**Kick-off: toy camera quadcopter**

A toy brand that sells online wants a ready-to-fly quadcopter with a forward camera that shows its picture live on a phone. Buyers are beginners of 14 and over, flying indoors and in calm air. Most of the brand's returns come from damage in the post and in the first few flights, so what breaks should be cheap and easy to change at home.

We plan 100,000 a year. Factory cost, without the handset, should stay under US$12 for a shelf price near US$45.

What it has to do:
- Ship assembled in the brand's carton, 360 x 360 x 130 mm inside.
- Weigh no more than 160 g ready to fly.
- Hover for 0.12 h (about 7 minutes) at 17 W. The brand's USB charging lead suits a 3.7 V lithium pack, so the supply is 3.7 V.
- Still climb when the pack is down to 3.65 V, with full thrust at least 1.15 times the weight.
- Land on short grass with 25 mm free under everything but the landing gear.
- Drift into a wall at 0.5 m/s without anything touching the blades.
- Fall 1 m onto a hard floor and need, at worst, parts that the owner can fit with household small screwdrivers.
- Cut the power within 0.5 s when a rotor is blocked.
- Let the owner change the battery without tools.
- Pair with the brand's existing 2.4 GHz handset.

We are a general toy maker with our own toolroom, moulding, metal pressing, painting, printing and assembly lines. Regular suppliers cover castings, turned and wire parts, springs, rubber, foam, textiles, electronics, motors and packaging.

**Design reasoning**

## What 17 W and 160 g leave for lift

Hovering 0.12 h at 17 W takes 2.04 Wh. A 650 mAh cell at 3.7 V holds 2.4 Wh, so the flight uses 85 % of it. That cell weighs about 18 g and measures 25 x 43 x 9 mm.

I rate the aircraft at 120 g, but a sum of the pieces comes nearer 138 g, so I size the drives for 138 g. Each rotor then carries 34.5 g in hover. For a 1 m fall I assume a stop within 10 mm, which is 100 g.

## Large slow propellers, so gears

Small propellers straight on small motors would be the cheapest drive. For equal thrust, ideal lift power goes as one over the diameter. Propellers half as wide as the carton allows would need about twice the power and would halve the flight.

I take 132 mm propellers. The rotor axes form a square of 172 mm, which leaves 40 mm between neighbouring tips. A rotor needs 4.1 mN m at 4,900 rpm in hover, and an 8.5 x 20 mm coreless motor stalls at 3.7 mN m. It can't drive this propeller directly, so one gear stage goes between them. Brushless motors would last longer, but each needs a three-phase controller. The US$12 aim decides for brushed motors with one transistor each.

## What each rotor drive has in hand

The gears have 11 and 70 teeth of module 0.3, a ratio of 6.36 at 12.15 mm centres. At full throttle a rotor lifts 55 g at 6,200 rpm on 6.6 mN m. With 88 % gear efficiency the motor gives 6.6 / 6.36 / 0.88 = 1.2 mN m at 39,500 rpm. Stalled, it puts about 20 mN m on the rotor.

Voltage is the real limit. At 39,500 rpm the motor's own back voltage is 39,500 / 56,000 x 3.7 = 2.6 V. Its 0.45 ohm winding takes 0.95 V at 2.1 A, and leads and cell take about 0.65 V. That adds up to 4.2 V, a fresh cell. At 3.65 V the same sum gives 90 % of the speed and 0.81 x 220 = 178 g of thrust.

The rotor shaft is 2 mm stainless wire with a headed end, running in two acetal bushes 24 mm apart. Ball bearings would cost more for a lift of 0.54 N. The nylon wheel presses onto the shaft and its hub runs against the lower bush in flight. A jammed rotor loads a tooth with 3.7 / 1.65 = 2.2 N over a 2.6 mm face. One nylon carrier holds the motor and both bushes, so a single moulding sets the gear centres.

The diagonals turn opposite ways, so their torques cancel. Moulded pips, one or two, match each propeller to its arm.

## Two shells that are body and arms at once

Tube arms would need a centre body, four pods and at least eight joints. Two polypropylene shells, closed at a level seam 64 mm above the floor, form dome, arms and pods together. Each arm becomes a closed box, 17 mm wide near the pod and 25 mm at the root, with a 0.7 mm skin. Lift bends the root with only 0.54 N x 80 mm = 43 N mm, so falls matter more than flight. Polypropylene bends before it cracks.

At 100,000 a year every plastic piece is injection moulded. That asks for even walls, draft and cored screw bosses. Thirteen of the eighteen moulded shapes share one polymer, and the four pods share their cap, gear cover, carrier and guard.

## Keeping walls off the blades

A full ring round each rotor would add about 310 mm of rod to an arc, or 310 x 9 mm² x 0.0009 g/mm³ = 2.5 g, and 10 g over the aircraft. The inner half would seldom meet a wall. I use an arc of 122 degrees on two struts, held by a collar and one screw so that the owner can replace it. The arc is light and soft, and the check shows what that costs.

## Standing clear of grass

Two hollow skids hold the belly 59 mm up and reach 70 mm ahead of the centre and 64 mm behind. The camera hangs under the nose between them, in its own two-piece case. The lowest fixed parts apart from the skids are the loops under the gear covers, at 31 mm.

## A battery door without tools

The cell slides in from behind, against a foam pad. A hinged door shuts behind a 0.8 mm hook on a tongue of the belly, 16 mm wide, 1.5 mm thick and 12.6 mm long. Freeing it takes about 3 x 1,300 x 4.5 x 0.8 / 12.6³ = 7 N, within a thumb's reach. The plug faces down just behind the bay's right corner, and the power switch sits behind its left one.

## Board, wires and a blocked rotor

One 38 mm square, four-layer board carries controller, motion sensor, radio and motor switches. A quarter-wave wire aerial of 31 mm stands under the dome. A motor draws 2.1 A at full throttle and about 7 A when jammed, so each has a current shunt. The controller is to stop all four when one draws more than its limit for 0.3 s. That limit is 4 A at full throttle and falls in proportion to the throttle. Motor plugs are rated 9 A.

The motor leads run inside the arms, pressed into three forks of the lower shell, so the seam can't pinch them. Motors, cell, plugs, switch, camera modules, nose lamp and 43 self-tapping screws are bought.

## One turn on the assembly line

Lamps, switch, bay roof and board go into the upright lower shell. The four drives follow, then caps and upper shell. Each gear cover comes up from below with wheel and shaft standing in it, and its screws from above tie the shells together. Guards and propellers follow. The body is turned over once for the remaining shell screws, camera and skids, and the cell and door go in last. In service a propeller comes off with one cross screw, and the guard under it with one more.

## Check against the brief

The model that follows still has guard ends that stand too near the blades. The change asked for below must be in before I release it.

- **Carton:** met. The aircraft is about 325 x 325 mm over the guards and 111 mm high at their end balls, inside 360 x 360 x 130 mm. Padding for the post isn't in the model yet.
- **Mass:** met by estimate, 138 g against 160 g; to be weighed. It is above my 120 g rating, which must be raised.
- **Hover for 0.12 h at 17 W:** to be tested. Shaft power is 4 x 2.1 = 8.4 W. Camera, lamps and control take about 1.3 W, so motors and gears must be about 8.4 / 15.7 = 54 % efficient.
- **Climb at 3.65 V:** met by calculation, 178 / 138 = 1.3 against 1.15; to be tested.
- **Grass:** met, 31 mm against 25 mm.
- **Wall at 0.5 m/s:** missed from the side; to be tested head-on and at a corner. The bump carries 17 mJ, shared by two guards. A flat wall beside the aircraft meets their end balls, which stand about 3 mm from the blades and, by estimate, reach them under less than 2 N. That absorbs about 3 mJ each. The middle of the hoop reaches from 101 to 105 mm above the floor and so covers the blade tips at rest, at 103 to 105 mm; 4 mm lower, it would leave them open to a shelf edge. In flight the shaft rises 0.3 mm and the blades bend up, so the hoop's height must be worked out for that. Stiffer guards would cost mass. Even so, the guards' ends must stand further from the blades, within the 17 mm that the carton leaves on each side; the gap and stiffness have to be worked out, then tested against a wall.
- **1 m fall:** to be tested. Propellers, guards, skids and gear covers all unscrew. The arms' roots have yet to be calculated for the 0.138 x 981 = 135 N of a 100 g stop.
- **Blocked rotor:** to be tested with the controller's software. Once the pack is down to 3.65 V, a jammed motor draws 6.1 A at full throttle (7 A on a fresh cell x 3.65 / 4.2) and in proportion below. A fixed limit of 4 A would miss it below about 4 / 6.1 = 66 % throttle. The falling limit doesn't: at 40 % throttle the motor draws 0.4 x 6.1 = 2.4 A against 0.4 x 4 = 1.6 A.
- **Battery without tools:** met. The latch frees at about 7 N, the plug pulls out and the cell has a pull tab. The brand has to confirm that its charging lead fits this plug.
- **Handset:** pairing to be tested.
- **Live picture on a phone:** to be tested, with the handset's radio working in the same 2.4 GHz band.
- **Cost:** not costed; a priced parts list has to show under US$12 before release. Brushed motors, plastic bushes, repeated pods and one main polymer serve it.

Other weak spots stay open: some flex of the tail when the battery is plugged in, which needs a stiffness sum; possible sink marks at the ridges along the arms, which need coring behind; and sharp inside corners in several mouldings, which need radii.

design.py (build123d, millimetres) builds the pieces and their assembly, and ends with product, the parts list, where each made piece names the folder of its shop programs. Its other words: bodies: what moves as one, the first standing still; joins: how the copies of a body hold; joints: a tree, each at 0 in the pose drawn; after: joints that move first; holds_by: the pair that keeps a setting, or hand, or load; stops: copies that meet at the end of a range; couples: gears, screws, belts and cables; cables: drawn only; order: each copy with the way it comes from, and how far; show: about six seconds of the product at work; comes_out: pulls right out; limbs: a latch, tab or flap that bends as part of its piece; yearly: how many are made in a year; spec: the ratings, loads, sizes and flows of such a product; drives: what moves each axis; balances: it walks, flies, swims or balances. Part 1 of 2:

FILE: design.py
"""Toy FPV camera quadcopter: four geared brushed rotors on a moulded X frame. The nose points to -y, the aircraft's left is +x."""
import functools
import math

from build123d import *


SKIN, WALL = 0.7, 0.9           # of the shells and gear covers; of seats and flanges
DRAFT = 1.0

# Frame. Pieces of a pod are drawn with x outboard along the arm and the rotor's axis at the origin.
ROTOR_AT = 86
ARM_ANGLE = 52
SEAM = 64
ARM_HALF = 7.3                  # half width of an arm at the rotor's axis
ARM_FLARE = 0.066               # and what it gains for each mm inboard
ARM_STRAIGHT = (-50, -80)       # where its nose or tail edge and its side edge run into the curves between the arms
UPPER_LEVELS = [(SEAM, 0), (72, 0.5), (83, 6)]          # height, inset
LOWER_LEVELS = [(58, 3.2), (62, 0.2)]
CROWN_TOP, CROWN_R, CROWN_EDGE = 82.5, 830, 4
BELLY, BELLY_FLAT, BELLY_RISE = 59, 60, 0.045
DOME_AT, DOME = (0, 10, 50), (34, 52, 50)               # centre and half axes
LEDGE = [(76, 32, 37), (84.5, 28.5, 33.5)]              # height, half width, half length
LEDGE_Y, BLEND = 8, 5                                   # the dome runs into the arms with this radius
BLEND_AT, BLEND_RADII = (29.1, 45), [(8.3, 58), (5.4, 62), (4.95, 65)]      # its run-out under the seam, beside the tail
CHIN = (-28, 58, 30)                                    # front, rear and half width of the flat under the dome
CHIN_TOP = 62.6
FINS = [[(77, -42, 2.5, -76, 7.5), (84.3, -59, 1.3, -63, 2)],       # height, outer end and its half width, inner end and its half width
        [(75.5, -20, 3, -53, 7), (82, -38, 2.2, -44, 3.4)]]
STRAKE, STRAKE_TOP, STRAKE_RUN = 0.6, 67.5, (-12, -50, -66)
ARM_SCREWS, ARM_PILOT = [(-26, 69.6), (-72, 73)], 7.1   # place and height of the seat; the pilot ends just under the skin
TAIL_SCREW, TAIL_SEAT = (-11.5, 50), 67.5               # ties the shells together beside the cell's socket
ARM_TABS = (-33, -50, -69)
FORK, FORK_FLOOR, FORK_IN = 1.5, 62.2, 3.9              # slot that grips the leads, and its distance from the arm's edge
PIP, ARM_PIPS, BLADE_PIPS = 1.2, (-31, -34), (8, 11)    # one pip marks the anticlockwise propellers and their arms, two the clockwise
TRAY_END = -18.4

# Screws for plastics: diameter, pilot, clearance hole, well for the head, boss
BIG, BIG_PILOT, BIG_HOLE, BIG_WELL, BIG_BOSS = 1.7, 1.35, 1.9, 3.6, 3.4
SMALL, SMALL_PILOT, SMALL_HOLE, SMALL_WELL, SMALL_BOSS = 1.4, 1.1, 1.6, 3.0, 3.1
SCREW_LENGTH, PILOT_DEPTH = 5, 5
PLAY = 0.2                      # across a moulded locating fit
HOLD_GAP = 0.1                  # under a rib that holds a part down, so that the seam still shuts

# Pod
POD_R, POD_TOP, POD_REBATE = 17.5, 76.5, (1.6, 0.6)
CHEEK_AT, CHEEK_RISE = -8.5, 25                         # from here the pod's top rises toward the motor's hump
POD_SCREW_R, POD_SCREW_ANGLES, POD_POST_TOP = 14.8, (-85, 0, 85), 68
SEAT_R, SEAT_RIM, SEAT_SPOKE, CARRIER_RIBS = 14.4, 2.4, 2.2, 3
CAP_R, CAP_FLANGE_R, CAP_HOLE_R, HUMP_R = 9.25, 10.1, 3.5, 7
CAP_BASE = POD_TOP - SKIN - WALL
RIM_LOW, RIM_RUN = 71.5, (-21, -17, -14, -7.5)          # the rim under the hump's keyhole: its lowest edge, and where that falls, runs level and rises
CAP_STEPS = [(9.05, 84), (8.3, 85.1), (7.3, 85.4), (7, 87.8), (6.3, 88.7), (5.3, 89), (4.7, 91.5)]
CAP_ROOM = [(8.3, 83.8), (7.85, 84.4), (6.6, 84.8), (6.25, 87.5), (5.85, 88), (4.65, 88.4), (4.05, 90.75)]
HUMP = [(6.8, 84.5), (5.9, 86.5), (4, 87.4)]
HUMP_ROOM = [(6.05, 84.35), (5.35, 85.95), (3.8, 86.65)]
CAP_WALL = 0.75
COVER_TOP, COVER_FLOOR, COVER_R = SEAM - WALL, 57.3, 13.6
COVER_SLITS, COVER_SLIT_Z = [(10, 40), (46, 75), (95, 120)], 60         # from and to, in degrees to each side
FOOT_END, FOOT_R, FOOT_ROOM_R = 31, 12.9, (12.1, 11.65)
FOOT_WINDOW, FOOT_POST, FOOT_CORNER = (36.5, 56.3), 2.6, 2.5

# Drive
MODULE, PINION_TEETH, WHEEL_TEETH, SHIFT, BACKLASH = 0.3, 11, 70, 0.35, 0.08
ADDENDUM, DEDENDUM = 1.05, 1.45     # long teeth keep their mesh when the centres stray by 0.15
MOTOR_AT = -MODULE * (PINION_TEETH + WHEEL_TEETH) / 2
MOTOR_D, MOTOR_L, MOTOR_SHAFT, MOTOR_SHAFT_L, MOTOR_FACE = 8.5, 20, 1, 5.5, 64.1      # 8520 coreless motor
PINION_Z, PINION_L = 59.2, 3.7
WHEEL_Z, WHEEL_HUB, WHEEL_FACE, WHEEL_RIM_R = 59.3, (4.2, 3.3), (0.5, 3.1), 9
SHAFT_D, SHAFT_L, SHAFT_HOLE, HEAD_R, HEAD_L = 2, 37.5, 1.1, 1.6, 0.6
SHAFT_FLAT, FLAT_L, HUB_PLAY = 0.6, 1.8, 0.1        # from the axis to the flat on the shaft's end
SHAFT_PROFILE = [(0, -HEAD_L), (HEAD_R - 0.2, -HEAD_L), (HEAD_R, 0.2 - HEAD_L), (HEAD_R, 0), (SHAFT_D / 2, 0), (SHAFT_D / 2, SHAFT_L - 0.3), (SHAFT_D / 2 - 0.25, SHAFT_L), (0, SHAFT_L)]
BUSH_D, BUSH_L, BUSH_BORE, BUSH_Z = 4, 2.5, 2.12, (62.9, 87.3)
CARRIER_Z, TUBE_TOP, TUBE_D, SLEEVE_TOP, SLEEVE_D = 63.2, 89.5, 5.8, 72, 10.1
PRESS, PIN_PRESS = 0.06, 0.01       # interference on the 2 and 1 mm shafts; their knurls stand 0.1 prouder and are drawn smooth
RIB_GRIP, RIB_R, RIBS = 0.2, 0.3, 6     # crush ribs in the seats of motor and bushes

# Propeller: radius, leading and trailing edge across, their heights, thickness
HUB_Z, HUB_TOP, HUB_D, HUB_SCREW_Z, HUB_SCREW = 90, 105.2, 5.6, 94, 1
BLADE = [(0, 4.8, -4.8, 103.5, 103.5, 1.4), (6, 5.5, -6.3, 104.2, 102, 1.3), (12, 6.3, -9, 104.5, 99.9, 1.1), (18, 6.8, -10.8, 104.6, 98.9, 1),
         (24, 7, -10.7, 104.7, 99.1, 0.95), (30, 7, -9.9, 104.7, 99.8, 0.9), (36, 6.9, -9, 104.7, 100.5, 0.9), (42, 6.8, -8.1, 104.7, 101.1, 0.85),
         (48, 6.6, -7.3, 104.7, 101.6, 0.85), (54, 6.4, -6.5, 104.7, 102.1, 0.85), (60, 6.1, -5.7, 104.7, 102.5, 0.85), (66, 5.8, -4.9, 104.7, 102.9, 0.85)]
TIP_AT, TIP_R = (55.4, -3.6), 10.4
HUB_SCREW_SEAT = 2.4
BLADE_EDGE, CAMBER = 0.7, 0.07
BLADE_ANGLES = (-130, 138, 50, 141)

# Guard
GUARD_ARC = [(0, 79.5), (15, 78.5), (28, 76), (45, 73.2), (61, 73)]        # angle from the arm, radius; the struts meet the hoop at the third
GUARD_LOW, GUARD_TILT = 103, 3                          # the hoop's middle is level with the blade tips
HOOP_WIDTH, HOOP_DEPTHS = 2.9, (4.4, 3)                 # in the middle and at the balls
BALL_R, BALL_HALF = 4.4, 5.6
BALL_CORE = [(0, -7), (2.95, -7), (2.75, 1.5), (1.7, 3.7), (0, 4.2)]          # cored from below
STRUT_WIDTH, STRUT_DEPTHS = 2.4, (4, 3.3, 2.7)          # at the collar, the knee and the hoop
STRUT_Z, STRUT_ROOT, STRUT_KNEE, STRUT_BEND = 79.5, (76, 10), 54, 16
COLLAR_R, COLLAR_TOP, COLLAR_GAP = 10.6, 82, 42
GUARD_SCREW_AT, GUARD_BOSS, GUARD_SEAT = 11.8, 5.4, POD_TOP + 1.2

# Skid
SKID_X, SKID_LEAN, SKID_WALL, SKID_PLATE = 30, 7.8, 0.7, 1.8
SKID_FRONT = (-70, -12.5)                               # at the floor and at the belly
SKID_REAR = (64, 18)
SKID_LEVELS = [(0, 0, 0), (8, 0.15, 0), (12, 0.5, 0.7), (14.5, 1.1, 2.2), (15.5, 2.4, 3.8)]         # outward from its inner face, inset of the legs, of the rail
SKID_BRACE, SKID_FLANGE = (-21, -4), 4.8
SKID_GUSSET, SKID_CORNER = 8, 6                         # depth of the web over the window, and the radius of its upper corners
SKID_SLOT = (21, 58, 6, 36.5)                           # middle, length, width, x
SKID_RIBS = [(8.3, -57, -38), (15.5, -50, -35)]         # height, front, rear
SKID_SCREWS, SKID_TENON_AT, SKID_TENON = [(25.5, 0), (25.5, 15)], (31, 10), (1.4, 6)       # the tenon is off centre, so a skid fits one side only
SKID_SCREW_LENGTH, SKID_TOE = 6, 1.1

# Battery bay and door
CELL, CELL_TAB = (25, 43, 9), (10, 0.15, 8)
BAY_HALF, BAY_FRONT, BAY_REAR, BAY_FLOOR, BAY_RAKE = 13.4, -8.6, 35.1, 47.1, 0.1
CELL_PLAY, CELL_PAD, PAD_CORNER, PAD_SQUEEZE = 0.5, (12, 2, 7), 1, 0.7
DOOR_T, DOOR_TOP, DOOR_LIP, DOOR_SWING = 1.3, BELLY - 0.2, 1.5, 263
DOOR_NOTCH = (-7, 50.5)                                 # inner lower corner of the way for the cell's lead
HINGE_Y, HINGE_Z, KNUCKLE_D, LUG_HALF, HINGE_PIN = 37.2, 46.3, 2.8, 4, (1, 19)
PIN_HEAD, DOOR_HINGE = (1.6, 0.4), 10.2                 # the head lies sunk in the door's knuckle, away from the cell
HINGE_PIN_PROFILE = [(0, -PIN_HEAD[1]), (PIN_HEAD[0] / 2, -PIN_HEAD[1]), (PIN_HEAD[0] / 2, 0), (HINGE_PIN[0] / 2, 0), (HINGE_PIN[0] / 2, HINGE_PIN[1] - 0.3), (0.3, HINGE_PIN[1]), (0, HINGE_PIN[1])]
HOOK_Y, HOOK_DEPTH, HOOK_HALF = HINGE_Y + DOOR_T / 2 + DOOR_LIP + 0.05, 0.8, 5      # its holding face, and how far it reaches behind the lip
TONGUE_HALF, TONGUE_T, TONGUE_ROOT, TONGUE_SLOT, LATCH_BEND, LATCH_STOP = 8, 1.5, 52, 1, 6, 61.8
ROOF_HALF, ROOF_LENGTH, ROOF_REAR = 15.2, 37, 34

# Boards, lamps and switch
BOARD, BOARD_T, BOARD_CORNER, BOARD_AT, BOARD_HOLES = 38, 0.8, 2, (0, 6, 64.5), 33
MOTOR_SOCKET, LAMP_SOCKET = (15.5, 9.5), (16.2, 3)      # on the board, mirrored for each arm
NOSE_SOCKET, CAMERA_SOCKET, SWITCH_SOCKET = (-10, -16.2), (4, -16.2), (10.2, 16.2)
BATTERY_PADS, AERIAL_PAD = [(1, 16.2), (-3, 16.2)], (-4.1, -16.5)
BATTERY_LEAD, MOTOR_LEAD, TAIL_ROOM = 1.4, 0.8, 3.3     # 22 and 26 AWG; under the board, for the headers' pins
AERIAL_D, AERIAL_L, AERIAL_KNEE, AERIAL_LEAN = 0.6, 31, 8, 35       # a quarter wave at 2.4 GHz
MOTOR_PITCH, MOTOR_PLUG, PICO_PITCH, PICO_BODY = 2.5, (3.5, 3.6, 9), 1.25, (3, 3.2, 5.2)        # solid-pin plug and Molex PicoBlade, mated
POWER_AT, POWER_PITCH, POWER_BODY, POWER_NOSE, POWER_GRIP = (-18, 41), 3, (4.2, 7.5, 9), (3, 6.3, 5), 7.5       # the cell's panel socket and its plug
LAMP_AT, LENS, LENS_SEAT, LENS_WALL = -45, (12, 5), 61.6, 1.1
LAMP_BOARD, LAMP_CORNER, LAMP_PEGS, LAMP_HOLE, LAMP_PADS = (16, 5.6, 0.8), 1, 13.2, 1.3, [(-4.2, 0), (-2.6, 0)]
SWITCH_AT, SWITCH_BODY, SWITCH_TRAVEL = (18, 41), (3.7, 8.6, 3.6), 2
EAR_REACH, EAR_T = 6.7, 1.8                             # switch and socket are each held by a screw this far ahead of them
NOSE_LAMP_Y = -36

# Camera
CAMERA_HALF, CAMERA_FRONT, CAMERA_CORNER, CAMERA_REAR, CAMERA_FLOOR = 17, -34, -29, -11.8, 48.5
LENS_Z, LENS_D, BEZEL, BEZEL_RING, BEZEL_Y = 54, 7, (13.5, 10.4), (9.2, 1), -38
CAMERA_SCREWS, CAMERA_SEAT = [(-12.5, -18), (12.5, -18)], 53.6
CASE_WALL, CASE_SCREWS, CASE_SEAT = 0.8, [(-9, -28.6), (9, -28.6)], 52
WIFI, WIFI_Y, WIFI_SOCKET = (30, 12.5, 0.8), -19.6, (4, -21)
SENSOR, SENSOR_Y = (8, 4, 7), -30
SENSOR_RIB, SENSOR_RIB_AT = 0.7, 2.5
CAMERA_LOOP = 85                                                    # top of its lead

SIDES = [(1, -1), (1, 1), (-1, 1), (-1, -1)]
CORNERS = ["front left", "rear left", "rear right", "front right"]
PODS = [Location((x * ROTOR_AT, y * ROTOR_AT, 0), (0, 0, y * (ARM_ANGLE if x > 0 else 180 - ARM_ANGLE))) for x, y in SIDES]
FLOOR = BELLY + SKIN
SWITCH_TOP = FLOOR + SWITCH_BODY[2]
SWITCH_SCREW, POWER_SCREW = ((x, y - EAR_REACH) for x, y in (SWITCH_AT, POWER_AT))
POWER_MOUTH = SWITCH_TOP + EAR_T - POWER_BODY[2]
BOARD_SCREWS = [(BOARD_AT[0] + x * BOARD_HOLES / 2, BOARD_AT[1] + y * BOARD_HOLES / 2) for x, y in SIDES]
BELLY_SCREWS = [(s * x, y) for s in (1, -1) for x, y in SKID_SCREWS] + CAMERA_SCREWS
LAMP_BACK = LENS_SEAT + LENS_WALL + LAMP_BOARD[2]
UP = (Align.CENTER, Align.CENTER, Align.MIN)


def tan(degrees):
    return math.tan(math.radians(degrees))


def polar(r, degrees):
    return r * math.cos(math.radians(degrees)), r * math.sin(math.radians(degrees))


POD_SCREWS = [polar(POD_SCREW_R, a) for a in POD_SCREW_ANGLES]


def on_arms(*spots):
    """The same spots on each of the four arms."""
    return [pod * Location((x, y, 0)) for pod in PODS for x, y in spots]


def turned(profile, at=(0, 0)):
    """A body of revolution about an upright axis, from (radius, height) corners."""
    with BuildPart() as part:
        with BuildSketch(Plane.XZ):
            Polygon(*profile, align=None)
        revolve(axis=Axis.Z)
    return part.part.moved(Location(at))


def pin(d, tip, root, draft=DRAFT):
    """An upright boss or core pin: d across at the height tip, widening toward root."""
    return turned([(0, tip), (d / 2, tip), (d / 2 + abs(root - tip) * tan(draft), root), (0, root)])


def rod(d, y0, y1, z):
    """A cylinder along y."""
    return Solid.make_cylinder(d / 2, y1 - y0, Plane((0, y0, z), z_dir=(0, 1, 0)))


def lofted(*outlines):
    """A body with straight flanks through outlines of corners in space."""
    loft = Solid.make_loft([Wire.make_polygon(o) for o in outlines], ruled=True)
    return Solid(Shell([Face(flank.outer_wire()) if flank.is_planar else flank for flank in loft.faces()])).fix()


def pad(x0, x1, y0, y1, tip, root, draft=DRAFT):
    """An upright rib or pocket with these sides at the height tip, widening toward root."""
    return lofted(*([(x0 - e, y0 - e, z), (x1 + e, y0 - e, z), (x1 + e, y1 + e, z), (x0 - e, y1 + e, z)] for z, e in ((tip, 0), (root, abs(root - tip) * tan(draft)))))


def ovals(rows):
    """A body through level ellipses: height, middle in y, half width, half length."""
    return Solid.make_loft([Wire([Edge.make_ellipse(b, a, Plane((0, y, z), x_dir=(0, 1, 0)))]) for z, y, a, b in rows], ruled=True)


def arm_half(x):
    return ARM_HALF - x * ARM_FLARE


def frame_outline(z, inset, end, round_ends=False):
    """The X in plan: four tapering arms, joined by tangent curves."""
    arms = []
    for (sx, sy), pod in zip(SIDES, PODS):
        runs = ARM_STRAIGHT[::-sx * sy]
        stations = [(runs[0], -1), (end, -1), (end, 1), (runs[1], 1)]
        arms.append([(pod * Location((x, side * (arm_half(x) - inset), z))).position for x, side in stations])
    edges = []
    for arm, after in zip(arms, arms[1:] + arms[:1]):
        tip = Edge.make_tangent_arc(arm[1], arm[1] - arm[0], arm[2]) if round_ends else Edge.make_line(arm[1], arm[2])
        edges += [Edge.make_line(arm[0], arm[1]), tip, Edge.make_line(arm[2], arm[3]), Edge.make_tangent_arc(arm[3], arm[3] - arm[2], after[0])]
    return Wire(edges)


def blended(arms, dome, r):
    """Two bodies as one, with the creases between them rounded."""
    body = (arms + dome).solid()
    creases = [edge for edge in body.edges() if all(part.shell().distance_to(edge @ t) < 0.01 for part in (arms, dome) for t in (0.3, 0.7))]
    return body.fillet(r, creases)


def pod_tier(r, top, inset):
    """A drum whose top rises inboard, as a cheek to each side of the motor's hump."""
    base, knee = SEAM - inset, CHEEK_AT - inset * tan(CHEEK_RISE / 2)
    with BuildPart() as tier:
        add(turned([(0, base), (r - inset, base), (r - inset - 0.4, CROWN_TOP), (0, CROWN_TOP)]))
        with BuildSketch(Plane.XZ):
            Polygon((20, BELLY), (20, top - inset), (knee, top - inset), (knee - 11, top - inset + 11 * tan(CHEEK_RISE)), (knee - 11, BELLY), align=None)
        extrude(amount=20, both=True, mode=Mode.INTERSECT)
    return tier.part


@functools.cache
def upper_form(inset=0.0):
    """The outside of the upper shell; with an inset, what lies that far under it."""
    base = SEAM - inset
    levels = [(base, inset), (UPPER_LEVELS[1][0] - inset / 4, UPPER_LEVELS[1][1] + inset), (UPPER_LEVELS[2][0], UPPER_LEVELS[2][1] + inset * 1.12)]
    pod = pod_tier(POD_R, POD_TOP - POD_REBATE[1], inset) + pod_tier(POD_R - POD_REBATE[0], POD_TOP, inset)
    with BuildPart() as dome:
        Sphere(1, arc_size1=0, align=None, rotation=(0, 0, 90))
        scale(by=tuple(half - inset for half in DOME), about=(0, 0, 0))
    with BuildPart() as form:
        with BuildSketch(Plane.XZ):
            with BuildLine():
                crown = CenterArc((0, CROWN_TOP - CROWN_R), CROWN_R - inset, 90, -9)
                Polyline(crown @ 1, ((crown @ 1).X, BELLY), (0, BELLY), crown @ 0)
            make_face()
        revolve(axis=Axis.Z)
        add(Solid.make_loft([frame_outline(z, i, MOTOR_AT, True) for z, i in levels], ruled=True), mode=Mode.INTERSECT)
        fillet(form.faces().sort_by(Axis.Z)[-1].outer_wire().edges(), CROWN_EDGE - inset)
        split(bisect_by=Plane.XY.offset(base))
        add(blended(form.part, split(dome.part.moved(Location(DOME_AT)), Plane.XY.offset(base), mode=Mode.PRIVATE), BLEND + inset), mode=Mode.REPLACE)
        add(ovals([(z - inset, LEDGE_Y, a - inset * 0.75, b - inset * 0.75) for z, a, b in LEDGE]))
        with Locations(PODS):
            add(pod)
            for fin in FINS:
                add(lofted(*([(x0, inset * 0.8 - w0, z - inset), (x0, w0 - inset * 0.8, z - inset), (x1, w1 - inset * 0.8, z - inset), (x1, inset * 0.8 - w1, z - inset)] for z, x0, w0, x1, w1 in fin)))
    return form.part


def strake():
    """The raised band along both flanks of an arm."""
    def outline(z, proud):
        flank = [(x, arm_half(x) + p) for x, p in zip(STRAKE_RUN, (proud, proud, proud - 1))]
        return [(x, y, z) for x, y in flank] + [(x, -y, z) for x, y in flank[::-1]]
    return lofted(outline(SEAM, STRAKE), outline(STRAKE_TOP, STRAKE - 0.2), outline(STRAKE_TOP + 0.8, -0.6))


def lamp_blade(root):
    """It reaches down past the seam and holds a lamp's board on its lens"""
    return pad(-0.25, 0.25, -1.8, 1.8, LAMP_BACK + HOLD_GAP, root, 0.5)


def keyhole_rim(inset=0.0):
    """The edge of the hump's keyhole is turned down, and carries the arm's top round it into the pod; with an inset, what lies that far inside it."""
    with BuildPart() as rim:
        with BuildSketch(Plane.XZ):
            edge = [(x, z + inset) for x, z in zip(RIM_RUN, (POD_TOP, RIM_LOW, RIM_LOW, POD_TOP))]
            Polygon(*edge, (RIM_RUN[-1], CROWN_TOP), (RIM_RUN[0], CROWN_TOP), align=None)
        extrude(amount=POD_R, both=True)
        with Locations((MOTOR_AT, 0)):
            add(pin(2 * (HUMP_R + SKIN - inset) + PLAY, RIM_LOW - 1, 86, 0.5), mode=Mode.INTERSECT)
    return rim.part


def make_upper_shell():
    with BuildPart() as room:
        add(upper_form(SKIN))
        for x, seat in ARM_SCREWS:
            with Locations(on_arms((x, 0))):
                add(pin(BIG_BOSS, seat + WALL, 86, 0.5), mode=Mode.SUBTRACT)
        with Locations(TAIL_SCREW):                             # its pilot runs up to the sloping skin
            add(pin(SMALL_BOSS, TAIL_SEAT + WALL, 86, 0.5) - pin(SMALL_PILOT, 87, SEAM, 0), mode=Mode.SUBTRACT)
        with Locations(PODS):
            add(keyhole_rim(), mode=Mode.SUBTRACT)
        with Locations(on_arms((LAMP_AT, 0))):
            add(lamp_blade(86), mode=Mode.SUBTRACT)
        add(pad(-0.3, 0.3, HOOK_Y + 0.7, 70, SEAM - 2, 95, 0.5), mode=Mode.SUBTRACT)      # web that limits the stroke of the door's catch
        with Locations(on_arms(*POD_SCREWS)):
            add(pin(SMALL_WELL + 2 * SKIN, POD_POST_TOP, POD_TOP), mode=Mode.SUBTRACT)
        with Locations(on_arms((GUARD_SCREW_AT, 0))):
            add(pin(SMALL_BOSS, POD_TOP - PILOT_DEPTH - 0.8, POD_TOP, 0.6), mode=Mode.SUBTRACT)
    with BuildPart() as shell:
        add(upper_form())
        with Locations(PODS):
            add(strake())
        add(room.part, mode=Mode.SUBTRACT)
        add(pad(-0.28, 0.28, HOOK_Y + 0.8, HOOK_Y + 8, LATCH_STOP, SEAM + 0.5, 0))
        with Locations(on_arms((LAMP_AT, 0))):
            add(lamp_blade(SEAM))
        with Locations(PODS):                                   # keyholes for the caps
            add([pin(2 * CAP_R + PLAY, CAP_BASE, 80, 0.5), pin(2 * HUMP_R + PLAY, RIM_LOW - 1, 83, 0.5).moved(Location((MOTOR_AT, 0, 0)))], mode=Mode.SUBTRACT)
        with Locations(on_arms(*POD_SCREWS)):
            add([pin(SMALL_WELL, POD_POST_TOP + WALL, 78, 0.6), pin(SMALL_HOLE, POD_POST_TOP - 1, 70, 0)], mode=Mode.SUBTRACT)
        with Locations(on_arms((GUARD_SCREW_AT, 0))):
            add(pin(SMALL_PILOT, POD_TOP - PILOT_DEPTH, 78, 0), mode=Mode.SUBTRACT)
        for x, seat in ARM_SCREWS:
            with Locations(on_arms((x, 0))):
                add(pin(BIG_PILOT, seat + ARM_PILOT, SEAM, 0), mode=Mode.SUBTRACT)
        add(rod(3 + PLAY, NOSE_LAMP_Y - 6, NOSE_LAMP_Y, SEAM), mode=Mode.SUBTRACT)       # 3 mm LED
    return shell.part


def tail_blend(side, inset):
    """Fills the crease between the tail and a rear arm, as the upper shell does."""
    x, y, low, high = side * BLEND_AT[0], BLEND_AT[1], BLEND_RADII[0][1], BLEND_RADII[-1][1]
    with BuildPart() as web:
        with BuildSketch(Plane.XY.offset(low)):
            Polygon((x, y), *((x + side * dx, y + dy) for dx, dy in (polar(14, a) for a in (207, 252, 297))), align=None)
        extrude(amount=high - low, dir=(0, 0, 1))
        add(turned([(0, low), *((r + inset * 1.1, z) for r, z in BLEND_RADII), (0, high)], (x, y)), mode=Mode.SUBTRACT)
    return web.part


@functools.cache
def lower_form(inset=0.0):
    """The outside of the lower shell without its bay; with an inset, what lies that far inside it."""
    top = SEAM + inset
    levels = [(LOWER_LEVELS[0][0], LOWER_LEVELS[0][1] + inset * 1.25), (LOWER_LEVELS[1][0] + inset / 3, LOWER_LEVELS[1][1] + inset), (top + 0.5, inset - 0.05)]
    shrink = math.sqrt(1 - ((SEAM - DOME_AT[2]) / DOME[2]) ** 2)
    a, b = DOME[0] * shrink - inset, DOME[1] * shrink - inset
    with BuildPart() as form:
        add(Solid.make_loft([frame_outline(z, i, TRAY_END - i) for z, i in levels], ruled=True))
        add(ovals([(BELLY - 0.5 + inset, (CHIN[0] + CHIN[1]) / 2, CHIN[2] - inset / 2, (CHIN[1] - CHIN[0] - inset) / 2),
                   (CHIN_TOP + inset * 0.7, DOME_AT[1], a - 0.15, b - 0.15), (top + 1, DOME_AT[1], a + 0.1, b + 0.1)]))
        add([tail_blend(side, inset) for side in (1, -1)])
        add(turned([(0, BELLY + inset), (BELLY_FLAT, BELLY + inset), (2 * BELLY_FLAT, BELLY + inset + BELLY_FLAT * BELLY_RISE), (2 * BELLY_FLAT, top), (0, top)]), mode=Mode.INTERSECT)
    return form.part


def bay_form(inset=0.0):
    """The battery bay; the room in it breaks out through its raked rear face."""
    def outline(z):
        rise = z - BAY_FLOOR
        x, front, rear = BAY_HALF - inset + rise * tan(DRAFT), BAY_FRONT + inset - rise * tan(DRAFT), BAY_REAR + rise * BAY_RAKE + inset / 9
        return [(-x, front, z), (x, front, z), (x, rear, z), (-x, rear, z)]
    return lofted(outline(BAY_FLOOR + inset), outline(BELLY + 0.4 + 1.5 * inset))


def hinge_bore(d, half):
    return Solid.make_cylinder(d / 2, 2 * half, Plane((-half, HINGE_Y, HINGE_Z), z_dir=(1, 0, 0)))


def slot_pad(length, width, tip, root, draft=DRAFT):
    """An upright pad with round ends, of this size at the height tip."""
    with BuildPart() as part:
        with BuildSketch(Plane.XY.offset(tip)):
            SlotOverall(length, width)
        extrude(amount=root - tip, taper=-draft) if root > tip else extrude(amount=tip - root, dir=(0, 0, -1), taper=-draft)
    return part.part


def belly_at(x):
    """Height of the belly under this point of an arm."""
    return BELLY + max(math.hypot(*tuple((PODS[0] * Location((x, 0, 0))).position)[:2]) - BELLY_FLAT, 0) * BELLY_RISE


def arm_tab(x, side):
    """A rib that stiffens the tray and locates the upper shell; on one side it is a fork, into which the leads are pressed"""
    y, root, top, lane = arm_half(x) - SKIN - 0.25, belly_at(x) + 0.4, SEAM + 1.6, arm_half(x) - FORK_IN
    section = [(y - 1.2, root), (y + 0.45, CHIN_TOP), (y + 0.5, SEAM - 0.3), (y, SEAM - 0.3), (y - 0.25, top)]
    slot = [(FORK / 2 + 0.35, top), (FORK / 2 + 0.05, top - 0.6), (FORK / 2, FORK_FLOOR)]
    if side > 0:
        section += [(lane + v, z) for v, z in slot] + [(lane - v, z) for v, z in slot[::-1]] + [(lane - FORK / 2 - 1, top), (lane - FORK / 2 - 1.2, root)]
    else:
        section += [(y - 1.4, top), (y - 2.6, root)]
    return lofted(*([(x + e * (0.35 + (top - z) * tan(0.6)), side * v, z) for v, z in section] for e in (-1, 1)))


def drive_seat():
    """A spoked ring under each drive: its spokes carry the carrier's ribs, and its notches locate the gear cover's posts"""
    with BuildSketch() as seat:
        Circle(SEAT_R)
        Circle(SEAT_R - SEAT_RIM, mode=Mode.SUBTRACT)
        Circle(TUBE_D / 2 + 1.4)
        with PolarLocations(SEAT_R / 2, CARRIER_RIBS):
            Rectangle(SEAT_R - 2, SEAT_SPOKE)
        with Locations((TRAY_END + 3.5, 0)):
            Rectangle(8, 16)
        with Locations((MOTOR_AT / 2, 0)):
            Rectangle(6, SEAT_SPOKE)
        Circle((TUBE_D + PLAY) / 2, mode=Mode.SUBTRACT)
        with Locations((MOTOR_AT, 0)):
            Circle(SLEEVE_D / 2 + 1.5)
            Circle((SLEEVE_D + PLAY) / 2, mode=Mode.SUBTRACT)
        with Locations(POD_SCREWS):
            Circle(SMALL_BOSS / 2 + PLAY / 2, mode=Mode.SUBTRACT)
    return seat.sketch


def around(at, size, more, tip, root, draft=DRAFT):
    """A pad that stands so much outside a part of this size."""
    return pad(*(middle + s * (side / 2 + more) for middle, side in zip(at, size) for s in (-1, 1)), tip, root, draft)


def make_lower_shell():
    well = TONGUE_HALF + TONGUE_SLOT
    with BuildPart() as room:
        add(lower_form(SKIN))
        with Locations(on_arms((LAMP_AT, 0))):
            add(slot_pad(LENS[0] + 2.4, LENS[1] + 2.4, LENS_SEAT, BELLY), mode=Mode.SUBTRACT)
        add(pad(-3, 3, NOSE_LAMP_Y - 8, NOSE_LAMP_Y + 1.3, SEAM, BELLY), mode=Mode.SUBTRACT)       # bed of the nose lamp
        for y in (SKID_FRONT[1] + 0.5, *(y for _, y in SKID_SCREWS)):       # ribs that carry the skids, beside the board and clear of its pins
            add([pad(*sorted((s * (BOARD / 2 + 0.7), s * 50)), y - 0.45, y + 0.45, SEAM - 0.2, BELLY, 0.6) for s in (1, -1)], mode=Mode.SUBTRACT)
        for _, y in SKID_SCREWS:
            add([pad(*sorted((s * (ROOF_HALF + 0.3), s * (BOARD / 2 + 1))), y - 0.35, y + 0.35, BOARD_AT[2] - TAIL_ROOM, BELLY, 0.6) for s in (1, -1)], mode=Mode.SUBTRACT)
        add(pad(-well - 0.4, well + 0.4, HOOK_Y - 1, 62, BELLY + TONGUE_T, BELLY), mode=Mode.SUBTRACT)     # the catch's tongue, and the ribs round its root
        add([pad(*sorted((s * (well + 0.1), s * (well + 0.8))), HOOK_Y - 2, 62, SEAM - 0.2, BELLY, 0.6) for s in (1, -1)], mode=Mode.SUBTRACT)
        add([pad(-well - 0.4, well + 0.4, TONGUE_ROOT + 0.1, TONGUE_ROOT + 0.8, SEAM - 0.3, BELLY, 0.6)], mode=Mode.SUBTRACT)
        add([pad(x - 0.35, x + 0.35, TONGUE_ROOT + 0.4, 62, SEAM - 0.4, BELLY, 0.6) for x in (-3, 3)], mode=Mode.SUBTRACT)
        add([around(SWITCH_AT, SWITCH_BODY, 0.85, FLOOR + 2.6, BELLY), around(POWER_AT, POWER_BODY, 0.85, SWITCH_TOP, BELLY)], mode=Mode.SUBTRACT)       # their pockets
    with BuildPart() as shell:
        add([lower_form(), bay_form()])
        add(room.part, mode=Mode.SUBTRACT)
        add(bay_form(SKIN), mode=Mode.SUBTRACT)
        with BuildSketch(Plane.XY.offset(COVER_TOP)):
            with Locations(PODS):
                add(drive_seat())
        extrude(amount=WALL)
        for x, seat in ARM_SCREWS:
            with Locations(on_arms((x, 0))):
                add(pin(BIG_WELL + 2 * SKIN, seat + WALL, belly_at(x) + 0.35, 0.6))
                add([pin(BIG_WELL, seat, BELLY - 1, 0.6), pin(BIG_HOLE, seat + 2, SEAM, 0)], mode=Mode.SUBTRACT)
        with Locations(TAIL_SCREW):
            add(pin(SMALL_WELL + 2 * SKIN, TAIL_SEAT + WALL, BELLY + 0.35, 0.6))
            add([pin(SMALL_WELL, TAIL_SEAT, BELLY - 1, 0.6), pin(SMALL_HOLE, TAIL_SEAT + 2, SEAM, 0)], mode=Mode.SUBTRACT)
        with Locations(PODS):
            add([arm_tab(x, side) for x in ARM_TABS for side in (1, -1)])
        for x, pods in zip(ARM_PIPS, (PODS, PODS[1::2])):
            add([pod * Location((x, 0, 0)) * pin(PIP, belly_at(x) - 0.5, belly_at(x) + 0.3, 10) for pod in pods])
        with Locations(on_arms((LAMP_AT, 0))):
            add(slot_pad(LENS[0] + PLAY, LENS[1] + PLAY, LENS_SEAT + 0.5, BELLY - 1, 0), mode=Mode.SUBTRACT)
        with Locations(BOARD_SCREWS):
            add(pin(BIG_BOSS, BOARD_AT[2], BELLY + 0.5))
            add(pin(BIG_PILOT, FLOOR + 0.05, 66, 0), mode=Mode.SUBTRACT)
        for x, y in BELLY_SCREWS[:4]:
            add(lofted(*([(x + dx, y + s * half, z) for dx, z, half in ((-5.5, SEAM - 0.4, 0.4), (-1, SEAM + 2.5, 0.36), (1, SEAM + 2.5, 0.36), (5.5, SEAM - 0.4, 0.4))] for s in (-1, 1))))
        with Locations(BELLY_SCREWS):
            add(pin(BIG_BOSS, BELLY + PILOT_DEPTH + 1.1, BELLY + 0.5))
            add(pin(BIG_PILOT, BELLY + PILOT_DEPTH + 0.3, BELLY - 1, 0), mode=Mode.SUBTRACT)
        with BuildSketch(Plane.XY.offset(BELLY - 1)):
            with Locations(SKID_TENON_AT, (-SKID_TENON_AT[0], SKID_TENON_AT[1])):
                Rectangle(SKID_TENON[0] + 1.5 * PLAY, SKID_TENON[1] + 1.5 * PLAY)
        extrude(amount=3, mode=Mode.SUBTRACT)
        with Locations(POWER_SCREW):                            # gusset that carries the plug's push and pull from the boss into the pocket's sides
            add(lofted(*([(-1 - e, 0, z), (1 + e, 0, z), (POWER_BODY[0] / 2 + 0.7 + e, 2.4, z), (-POWER_BODY[0] / 2 - 0.7 - e, 2.4, z)] for z, e in ((SWITCH_TOP, 0), (BELLY + 0.5, 0.1)))))
        with Locations(SWITCH_SCREW, POWER_SCREW):
            add([pin(SMALL_BOSS, SWITCH_TOP, BELLY + 0.5), pad(-1, 1, 0, 2.8, FLOOR + 2.5, BELLY + 0.5)])
            add(pin(SMALL_PILOT, FLOOR - 0.1, 66, 0), mode=Mode.SUBTRACT)
        add([around(SWITCH_AT, SWITCH_BODY, PLAY / 2, FLOOR, 66, 0), around(SWITCH_AT, (2, 4.2), 0, 62, BELLY - 1, 0), around(POWER_AT, POWER_BODY, PLAY / 2, BELLY - 1, 66, 0)], mode=Mode.SUBTRACT)
        with Locations(WIFI_SOCKET):                            # way for the camera's plug
            add(pad(-3.3, 3.3, -2.1, 2.1, 62, BELLY - 1, 0), mode=Mode.SUBTRACT)
        with BuildPart(mode=Mode.PRIVATE) as cradle:
            add(rod(5.8, NOSE_LAMP_Y - 3.4, NOSE_LAMP_Y + 1.2, SEAM))
            split(bisect_by=Plane.XY.offset(SEAM), keep=Keep.BOTTOM)
        add(cradle.part)
        add([rod(3 + PLAY, NOSE_LAMP_Y - 6, NOSE_LAMP_Y, SEAM), rod(4, NOSE_LAMP_Y - 1.1, NOSE_LAMP_Y + 0.1, SEAM)], mode=Mode.SUBTRACT)       # 3 mm LED
        add(pad(-1.6, 1.6, NOSE_LAMP_Y, NOSE_LAMP_Y + 2, SEAM - 0.26, SEAM + 1, 0), mode=Mode.SUBTRACT)                                     # its legs lie in this notch
        with Locations((0, (BAY_FRONT + BAY_REAR) / 2)):        # vents of the bay
            with GridLocations(14.5, 6.5, 2, 6):
                add(slot_pad(8.5, 3, BAY_FLOOR + 2, BAY_FLOOR - 1, 0), mode=Mode.SUBTRACT)
        with BuildSketch(Plane.XY.offset(BELLY - 1)):           # frees the catch's tongue, and lets the core down to the hinge lug
            with Locations((0, TONGUE_ROOT)):
                Rectangle(2 * well, TONGUE_ROOT - BAY_REAR, align=(Align.CENTER, Align.MAX))
                Rectangle(2 * TONGUE_HALF, TONGUE_ROOT - HOOK_Y, align=(Align.CENTER, Align.MAX), mode=Mode.SUBTRACT)
        extrude(amount=3, mode=Mode.SUBTRACT)
        with BuildSketch(Plane.YZ):
            Polygon((HOOK_Y, BELLY + 0.3), (HOOK_Y, DOOR_TOP - HOOK_DEPTH), (HOOK_Y + 0.6, DOOR_TOP - HOOK_DEPTH), (HOOK_Y + 3.6, BELLY + 0.3), align=None)
        extrude(amount=HOOK_HALF, both=True)
        add(hinge_bore(KNUCKLE_D, LUG_HALF))
        add(pad(-LUG_HALF, LUG_HALF, BAY_REAR - 1, HINGE_Y, HINGE_Z, BAY_FLOOR + SKIN - 0.2, 0))
        add(hinge_bore(HINGE_PIN[0] - PIN_PRESS, LUG_HALF + 1), mode=Mode.SUBTRACT)
    return shell.part


def make_bay_roof():
    """The slotted roof of the battery bay. Its sleeves go over the board's bosses; a fork, open aft for the switch's soldered leads, holds the switch down."""
    (sx, sy), (bx, by), rail = SWITCH_AT, BOARD_SCREWS[1], CELL[0] / 2 - 2
    with BuildPart() as roof:
        with BuildSketch(Plane.XY.offset(FLOOR)):
            with Locations((0, ROOF_REAR)):
                RectangleRounded(2 * rail + 2, ROOF_LENGTH / 2, 1, align=(Align.CENTER, Align.MAX))
            with Locations(BOARD_AT[:2]):
                RectangleRounded(2 * ROOF_HALF, ROOF_LENGTH, 1)
            with Locations((0, (ROOF_REAR + BOARD_AT[1] - ROOF_LENGTH / 2) / 2)):
                with GridLocations(1, 9, 1, 5):
                    SlotOverall(19, 7, mode=Mode.SUBTRACT)
        extrude(amount=SKIN)
        with Locations((rail, 0), (-rail, 0)):                  # rails that hold the cell down, with a lead-in at the mouth
            add(lofted(*([(-half, BAY_FRONT + 2 - half, z), (half, BAY_FRONT + 2 - half, z), (half, rear, z), (-half, rear, z)]
                         for z, half, rear in ((BAY_FLOOR + SKIN + CELL[2] + CELL_PLAY, 0.35, ROOF_REAR - 4), (FLOOR + 0.3, 0.4, ROOF_REAR - 0.6)))))
        with BuildSketch(Plane.XY.offset(SWITCH_TOP)):
            Polygon((bx - 1.6, by), (bx + 2, by), (sx + 2, SWITCH_SCREW[1]), (sx - 2, SWITCH_SCREW[1]), align=None)
        extrude(amount=BOARD_AT[2] - SWITCH_TOP - 0.2)
        with BuildSketch(Plane.XY.offset(SWITCH_TOP)):
            with Locations(SWITCH_SCREW):
                Circle(2.6)
                Rectangle(5.2, EAR_REACH + 3.5, align=(Align.CENTER, Align.MIN))
                Circle(SMALL_HOLE / 2, mode=Mode.SUBTRACT)
            with Locations((sx, sy + 2)):
                SlotOverall(11.4, 1.8, rotation=90, mode=Mode.SUBTRACT)
        extrude(amount=EAR_T)
        with Locations(SWITCH_SCREW):
            add(pin(SMALL_HOLE, SWITCH_TOP - 1, 68, 0), mode=Mode.SUBTRACT)
        with Locations(BOARD_SCREWS):
            add(pin(BIG_BOSS + 1.7, BOARD_AT[2], FLOOR))
            add(pin(BIG_BOSS + 0.2, BOARD_AT[2] + 0.1, FLOOR - 0.1), mode=Mode.SUBTRACT)
    return roof.part


def knuckle_hole(reach):
    """The door's hole for the hinge pin, with the well for its head drawn out to this x."""
    well = Solid.make_cylinder((PIN_HEAD[0] + PLAY) / 2, reach - HINGE_PIN[1] / 2, Plane((reach, HINGE_Y, HINGE_Z), z_dir=(-1, 0, 0)))
    return hinge_bore(HINGE_PIN[0] + PLAY, DOOR_HINGE + 1) + well


def make_battery_door():
    """The hook in the belly drops behind its lip, and the cell's lead leaves through its notch. Open, it swings down and round until the lip meets the floor of the bay."""
    back, knuckle = HINGE_Y + DOOR_T / 2, DOOR_HINGE - LUG_HALF - 0.2
    with BuildPart() as door:
        with BuildSketch(Plane.XZ.offset(-back)):
            with Locations((0, DOOR_TOP)):
                RectangleRounded(2 * BAY_HALF + 0.4, DOOR_TOP - HINGE_Z - 1.1, 0.8, align=(Align.CENTER, Align.MAX))
            with Locations((0, HINGE_Z)):
                Rectangle(2 * DOOR_HINGE, 4, align=(Align.CENTER, Align.MIN))
                Rectangle(2 * LUG_HALF + 0.4, KNUCKLE_D + 3.4, mode=Mode.SUBTRACT)
            with Locations(DOOR_NOTCH):
                RectangleRounded(BAY_HALF, BAY_HALF, 2, align=(Align.MAX, Align.MIN), mode=Mode.SUBTRACT)
        extrude(amount=DOOR_T)
        with Locations((LUG_HALF + 0.2 + knuckle / 2, 0, 0), (-LUG_HALF - 0.2 - knuckle / 2, 0, 0)):
            add(hinge_bore(KNUCKLE_D, knuckle / 2))
        add(knuckle_hole(BAY_HALF), mode=Mode.SUBTRACT)
        with BuildSketch(Plane.YZ):
            Polygon((back, DOOR_TOP), (back, DOOR_TOP - 1.6), (back + DOOR_LIP, DOOR_TOP - 1), (back + DOOR_LIP, DOOR_TOP), align=None)
        extrude(amount=HOOK_HALF + 1, both=True)
    return door.part


def make_cell_pad():
    """Foam on the cell's front end: the shut door pushes the cell home, and squeezes it against the bay's front wall"""
    with BuildPart() as foam:
        with BuildSketch():
            RectangleRounded(CELL_PAD[0], CELL_PAD[2], PAD_CORNER)
        extrude(amount=CELL_PAD[1])
    return foam.part


def make_hinge_pin():
    """Its knurled middle grips in the shell's lug; the door turns on its ends."""
    with BuildPart() as hinge_pin:
        add(turned(HINGE_PIN_PROFILE))
    return hinge_pin.part


def make_pod_cap():
    with BuildPart() as cap:
        add(turned([(0, CAP_BASE), (CAP_FLANGE_R, CAP_BASE), (CAP_FLANGE_R, CAP_BASE + WALL), (CAP_R, CAP_BASE + WALL), *CAP_STEPS, (0, CAP_STEPS[-1][1])]))
        add(turned([(0, CAP_BASE), (HUMP_R, CAP_BASE), *HUMP, (0, HUMP[-1][1])], (MOTOR_AT, 0)))
        add(cap_room(), mode=Mode.SUBTRACT)
        side, top = MOTOR_D / 2 + PLAY, MOTOR_FACE + MOTOR_L + PLAY
        section = [(6.5, CAP_BASE + 0.5), (side + 0.7, CAP_BASE + 0.5), (side + 0.1, CAP_BASE + 2), (side, top), (2, top), (1.95, 87), (3.9, 87), (5.6, 86.2), (6.4, 84.4)]
        for s in (1, -1):                                       # ribs that turn the cap to the motor, and keep that in its seat
            add(lofted(*([(MOTOR_AT + e * (SKIN / 2 + (z - CAP_BASE) * tan(0.5)), s * y, z) for y, z in section] for e in (-1, 1))))
        add(pin(2 * CAP_HOLE_R, 93, 88, 0), mode=Mode.SUBTRACT)
    return cap.part


def cap_room(more=0.0):
    with BuildPart() as room:
        add(turned([(0, CAP_BASE - 1), (CAP_R - CAP_WALL + more, CAP_BASE - 1), *((r + more, z + more) for r, z in CAP_ROOM), (0, CAP_ROOM[-1][1] + more)]))
        add(turned([(0, CAP_BASE - 1), (HUMP_R - CAP_WALL + more, CAP_BASE - 1), *((r + more, z + more) for r, z in HUMP_ROOM), (0, HUMP_ROOM[-1][1] + more)], (MOTOR_AT, 0)))
    return room.part


def cover_bowl(inset=0.0):
    """The bowl under the wheel, drawn out inboard under the pinion."""
    def outline(z, r, nose_x, nose_r):
        turn = math.degrees(math.acos((r - nose_r) / nose_x))
        big, small = (Vector(*polar(r - inset, turn), z), Vector(*polar(nose_r - inset, turn), z) + Vector(nose_x, 0, 0))
        big2, small2 = Vector(big.X, -big.Y, z), Vector(small.X, -small.Y, z)
        return Wire([Edge.make_three_point_arc(big2, (r - inset, 0, z), big), Edge.make_line(big, small),
                     Edge.make_three_point_arc(small, (nose_x - nose_r + inset, 0, z), small2), Edge.make_line(small2, big2)])
    return Solid.make_loft([outline(COVER_FLOOR + inset, COVER_R - 0.3, -10.3, 5.5), outline(COVER_TOP + inset / 3, COVER_R, -12, 5.8)], ruled=True)


def cover_slits():
    """Notches in the cover's rim, through which the wheel shows under the pod."""
    def outline(side, start, end, z, wider):
        return [(*polar(r, side * a), z) for r, a in ((10, start - wider), (15 + wider, start - wider), (15 + wider, end + wider), (10, end + wider))]
    return [lofted(outline(side, *slit, COVER_SLIT_Z, 0), outline(side, *slit, SEAM, 0.6)) for slit in COVER_SLITS for side in (1, -1)]

def make_gear_cover():
    """The gear cover with its loop foot."""
    low, high = FOOT_WINDOW
    with BuildPart() as foot:
        add(turned([(FOOT_ROOM_R[0], FOOT_END), (FOOT_R, FOOT_END), (FOOT_R + 0.5, FOOT_END + 0.8), (FOOT_R + 0.5, FOOT_END + 2.2), (FOOT_R, FOOT_END + 3),
                    (COVER_R - 0.36, COVER_FLOOR + 0.3), (FOOT_ROOM_R[1], COVER_FLOOR + 0.3)]))
        with BuildSketch(Plane.XZ):
            with BuildLine():
                flare = ThreePointArc((0.5, 44), (-2.6, 51.5), (-8, COVER_FLOOR + 0.3))
                Polyline(flare @ 1, (-8, 60), (15, 60), (15, FOOT_END - 1), (4.6, FOOT_END - 1), flare @ 0)
            make_face()
        extrude(amount=15, both=True, mode=Mode.INTERSECT)
        for s in (1, -1):
            window = lofted(*([(7, s * y, low), (15, s * y, low - 0.2), (15, s * y, high + 0.2), (1.5, s * y, high)] for y in (FOOT_POST / 2, 17)))
            sill = [edge for edge in window.edges() if edge.center().Z < low + 1 and edge.center().X < 14 and abs(edge.center().Y) < 14]
            add(window.fillet(FOOT_CORNER, sill), mode=Mode.SUBTRACT)
    posts, floor = [Location((*at, 0), (0, 0, a)) for at, a in zip(POD_SCREWS, POD_SCREW_ANGLES)], COVER_FLOOR + SKIN
    with BuildPart() as cover:
        add([cover_bowl(), foot.part])
        with Locations(posts):
            add([pin(SMALL_BOSS - 0.1, POD_POST_TOP, COVER_TOP - 1.1), pad(-2, 0, -1.3, 1.3, COVER_TOP - 1.1, COVER_TOP, 0)])
            add(lofted(*([(-2, -half, z), (out, -half, z), (out, half, z), (-2, half, z)] for z, out, half in ((COVER_FLOOR + 0.4, -1.3, 0.6), (COVER_TOP - 1, 1, 1)))))     # gusset
            add(pin(SMALL_PILOT, POD_POST_TOP - PILOT_DEPTH, 70, 0), mode=Mode.SUBTRACT)
        add([cover_bowl(SKIN), *cover_slits()], mode=Mode.SUBTRACT)
        with Locations(posts):                                  # ribs that carry the posts' load down into the floor
            add(pad(-3.4, -1.75, -0.55, 0.55, COVER_TOP - 0.1, floor - 0.3))
        add(turned([(0, floor - 0.3), (HEAD_R + 0.95, floor - 0.3), (HEAD_R + 0.9, WHEEL_Z - 0.3), (HEAD_R + 0.3, WHEEL_Z - 0.3), (HEAD_R + 0.2, floor), (0.7, floor),
                    (0.5, WHEEL_Z - HEAD_L - 0.15), (0, WHEEL_Z - HEAD_L - 0.15)]))      # cup and pip on which the shaft stands while its propeller goes on
        with Locations([Location((x, 0, 0), (0, 0, 90)) for x in (5, -5, -9)]):        # cooling slots
            add(slot_pad(13, 2.4, COVER_FLOOR + 2, COVER_FLOOR - 0.5, 0), mode=Mode.SUBTRACT)
    return cover.part


def make_motor_carrier():
    """Holds the motor and both bushes of the rotor shaft at the gears' distance."""
    seat, low, high = BUSH_D / 2 - 0.01, BUSH_Z[0] + BUSH_L, BUSH_Z[1]
    with BuildPart() as carrier:
        add(turned([(0, CARRIER_Z), (TUBE_D / 2, CARRIER_Z), (TUBE_D / 2, SEAM), (TUBE_D / 2 - 0.27, TUBE_TOP), (0, TUBE_TOP)]))
        add(turned([(0, CARRIER_Z), (SLEEVE_D / 2, CARRIER_Z), (SLEEVE_D / 2, SEAM), (SLEEVE_D / 2 - 0.1, SLEEVE_TOP), (0, SLEEVE_TOP)], (MOTOR_AT, 0)))
        pilot = CAP_R - CAP_WALL - 0.15
        section = [(0, SEAM), (CAP_R + 0.4, SEAM), (CAP_R + 0.25, CAP_BASE), (pilot, CAP_BASE), (pilot - 0.02, CAP_BASE + 1), (pilot - 0.6, CAP_BASE + 1.8), (0, CAP_BASE + 1.8)]
        with PolarLocations(0, CARRIER_RIBS):                   # the cap stands on their shoulders, and is centred by their tips
            add(lofted(*([(r, e * (0.35 + (CAP_BASE + 1.8 - z) * tan(0.55)), z) for r, z in section] for e in (-1, 1))))
        add(pad(MOTOR_AT, 0, -0.5, 0.5, SLEEVE_TOP - 0.6, SEAM, 0.6))
        add(turned([(0, CARRIER_Z), (seat + 0.2, CARRIER_Z), (seat, CARRIER_Z + 0.3), (seat, low), (seat - 0.3, low), (seat - 0.53, high), (seat, high),
                    (seat, TUBE_TOP - 0.3), (seat + 0.2, TUBE_TOP), (0, TUBE_TOP)]), mode=Mode.SUBTRACT)
        r = MOTOR_D / 2 + 0.03                                  # seat for the 8.5 mm can
        add(turned([(0, CARRIER_Z), (2.3, CARRIER_Z), (2.3, MOTOR_FACE), (r, MOTOR_FACE), (r, SLEEVE_TOP - 0.3), (r + 0.2, SLEEVE_TOP), (0, SLEEVE_TOP)], (MOTOR_AT, 0)), mode=Mode.SUBTRACT)
        for x, d, shoulder, mouth in ((0, BUSH_D, low, CARRIER_Z), (0, BUSH_D, high, TUBE_TOP), (MOTOR_AT, MOTOR_D, MOTOR_FACE, SLEEVE_TOP)):
            out = math.copysign(1, mouth - shoulder)
            with Locations((x, 0)):
                with PolarLocations((d - RIB_GRIP) / 2 + RIB_R, RIBS, 30):
                    add(turned([(0, shoulder - 0.1 * out), (RIB_R, shoulder - 0.1 * out), (RIB_R, mouth - 0.7 * out), (0.1, mouth - 0.35 * out), (0, mouth - 0.35 * out)]))
    return carrier.part


def gear_outline(teeth, shift, thinned):
    """Involute teeth of 20 degrees, one of them on +x."""
    pitch = MODULE * teeth / 2
    base, root, tip = pitch * math.cos(math.radians(20)), pitch + MODULE * (shift - DEDENDUM), pitch + MODULE * (shift + ADDENDUM)
    involute = lambda r: math.sqrt(max((r / base) ** 2 - 1, 0)) - math.acos(min(base / r, 1))
    half = lambda r: math.degrees((MODULE * (math.pi / 2 + 2 * shift * tan(20)) - thinned) / (2 * pitch) + involute(pitch) - involute(r))
    start = max(base, root)
    flank = [start, (start + tip) / 2, tip]
    edges = []
    for k in range(teeth):
        a = k * 360 / teeth
        rising, falling = [polar(r, a - half(r)) for r in flank], [polar(r, a + half(r)) for r in flank[::-1]]
        gap = [polar(root, a + half(root)), polar(root, a + 360 / teeth - half(root))] if root < base else []
        corners = [falling[-1], *gap, polar(start, a + 360 / teeth - half(start))]
        edges += [Edge.make_three_point_arc(*rising), Edge.make_line(rising[-1], falling[0]), Edge.make_three_point_arc(*falling)]
        edges += [Edge.make_line(p, q) for p, q in zip(corners, corners[1:])]
    return Face(Wire(edges))


def make_pinion():
    """Its bore is reamed, and grips the knurled end of the motor's shaft."""
    with BuildPart() as pinion:
        extrude(gear_outline(PINION_TEETH, SHIFT, 0), amount=PINION_L, dir=(0, 0, 1))
        r = (MOTOR_SHAFT - PIN_PRESS) / 2
        add(turned([(0, 0), (r, 0), (r, PINION_L - 0.3), (r + 0.15, PINION_L), (0, PINION_L)]), mode=Mode.SUBTRACT)
    return pinion.part


def make_gear_wheel():
    hub_d, hub_l = WHEEL_HUB
    with BuildPart() as wheel:
        with BuildSketch(Plane.XY.offset(WHEEL_FACE[0])):
            add(gear_outline(WHEEL_TEETH, -SHIFT, BACKLASH))
            Circle(WHEEL_RIM_R, mode=Mode.SUBTRACT)
        extrude(amount=WHEEL_FACE[1] - WHEEL_FACE[0])
        with BuildSketch(Plane.XY.offset(WHEEL_FACE[0])):
            with PolarLocations(WHEEL_RIM_R / 2 + 0.3, 6):
                Rectangle(WHEEL_RIM_R, 1.5)
        extrude(amount=1.2)
        Cylinder(hub_d / 2, hub_l, align=UP)
        r = (SHAFT_D - PRESS) / 2
        add(turned([(0, 0), (r + 0.2, 0), (r, 0.3), (r, hub_l), (0, hub_l)]), mode=Mode.SUBTRACT)
    return wheel.part


def make_rotor_shaft():
    """Its head carries the lift; the wheel sits on a knurl above it; the flat on its end turns the hub's hole to the cross hole."""
    with BuildPart() as shaft:
        add(turned(SHAFT_PROFILE))
        add(rod(SHAFT_HOLE, -SHAFT_D, SHAFT_D, HUB_SCREW_Z - WHEEL_Z), mode=Mode.SUBTRACT)
        with Locations((0, SHAFT_FLAT, SHAFT_L - FLAT_L)):
            Box(SHAFT_D, SHAFT_D, 2 * FLAT_L, align=(Align.CENTER, Align.MIN, Align.MIN), mode=Mode.SUBTRACT)
    return shaft.part


def make_bush():
    with BuildPart() as bush:
        Cylinder(BUSH_D / 2, BUSH_L, align=UP)
        Hole(BUSH_BORE / 2)
    return bush.part


def blade_section(r, lead, trail, lead_z, trail_z, thick):
    """A cambered plate with blunt edges."""
    y, z, e = (lead + trail) / 2, (lead_z + trail_z) / 2 + CAMBER * (lead - trail), BLADE_EDGE / 2
    top, bottom = ([(r, lead, lead_z + s * e), (r, y, z + s * thick / 2), (r, trail, trail_z + s * e)][::s] for s in (1, -1))
    return Wire([Edge.make_three_point_arc(*top), Edge.make_line(top[2], bottom[0]), Edge.make_three_point_arc(*bottom), Edge.make_line(bottom[2], top[0])])


def hub_screw_hole(length=4):
    return rod(HUB_SCREW + 1.4, HUB_SCREW_SEAT, length, HUB_SCREW_Z) + rod(0.8 * HUB_SCREW, -HUB_D / 2 - 0.5, HUB_SCREW_SEAT + 1, HUB_SCREW_Z)


def blade():
    return Solid.make_loft([blade_section(*row) for row in BLADE])


def blade_pip(r):
    return pin(PIP, 102.5, 103.6, 10).moved(Location((r, 0, 0)))


def make_propeller_ccw():
    """The hub is pushed on until it seats on the shaft's end; then the holes are in line."""
    r, bore, end = HUB_D / 2, (SHAFT_D + HUB_PLAY) / 2, WHEEL_Z + SHAFT_L
    with BuildPart() as wing:
        add([blade(), blade_pip(BLADE_PIPS[0])])
        with BuildSketch(Plane.XY.offset(HUB_Z)):
            with Locations(TIP_AT):
                Circle(TIP_R)
                Rectangle(2 * TIP_AT[0], 3 * TIP_R, align=(Align.MAX, Align.CENTER))
        extrude(amount=20, mode=Mode.INTERSECT)
    with BuildPart() as seat:
        add(turned([(0, HUB_Z), (bore + 0.3, HUB_Z), (bore, HUB_Z + 0.4), (bore, end), (0.5, end), (0.5, end + 1), (0.9, end + 1.5), (1, 107), (0, 107)]))
        with BuildSketch(Plane.YZ):
            flat = SHAFT_FLAT + HUB_PLAY / 2
            Polygon((flat, end + 0.2), (flat, end - FLAT_L + 0.5), (flat + 0.5, end - FLAT_L + 0.1), (flat + 0.5, end + 0.2), align=None)
        extrude(amount=SHAFT_D, both=True, mode=Mode.SUBTRACT)
    with BuildPart() as propeller:
        add(turned([(0, HUB_Z), (r - 0.2, HUB_Z), (r, HUB_TOP - 1), (r - 0.6, HUB_TOP), (0, HUB_TOP)]))
        with PolarLocations(0, 2):
            add(wing.part)
        add([seat.part, hub_screw_hole()], mode=Mode.SUBTRACT)
    return propeller.part


def make_propeller_cw():
    """The other hand, which the second diagonal needs to cancel the torque"""
    with BuildPart() as propeller:
        add(mirror(make_propeller_ccw(), Plane.YZ, mode=Mode.PRIVATE))
        with PolarLocations(0, 2):
            add(blade_pip(BLADE_PIPS[1]))
    return propeller.part


def guard_point(angle, r):
    """A point of the guard's hoop, which lies in a plane that rises inboard."""
    x, y = polar(r, angle)
    return Vector(x, y, GUARD_LOW + (GUARD_ARC[0][1] - x) * tan(GUARD_TILT))


def strut_line(side):
    """A strut's upright plane, and the knee and the end of the strut in it."""
    root = Vector(*polar(STRUT_ROOT[1], side * STRUT_ROOT[0]), 0)
    end = guard_point(side * GUARD_ARC[2][0], GUARD_ARC[2][1])
    run = Vector(end.X, end.Y, 0) - root
    return Plane(root, x_dir=run, z_dir=run.cross(Vector(0, 0, 1))), (STRUT_KNEE, STRUT_Z), (run.length, end.Z)


def strut(side):
    plane, knee, end = strut_line(side)
    rise = math.degrees(math.atan2(end[1] - knee[1], end[0] - knee[0]))
    stations = list(zip(((0, STRUT_Z), knee, end), ((0, 1), (-tan(rise / 2), 1), polar(1, 90 + rise)), STRUT_DEPTHS))
    with BuildPart() as bar:
        with BuildSketch(plane):
            with BuildLine():
                top, bottom = (FilletPolyline(*(Vector(spot) + Vector(up) * s * depth / 2 for spot, up, depth in stations), radius=STRUT_BEND - s * STRUT_DEPTHS[1] / 2) for s in (1, -1))
                Line(top @ 0, bottom @ 0)
                Line(top @ 1, bottom @ 1)
            make_face()
        extrude(amount=STRUT_WIDTH / 2, both=True)
        fillet([edge for edge in bar.edges() if edge.length > STRUT_DEPTHS[0] + 1], 0.8)
    return bar.part
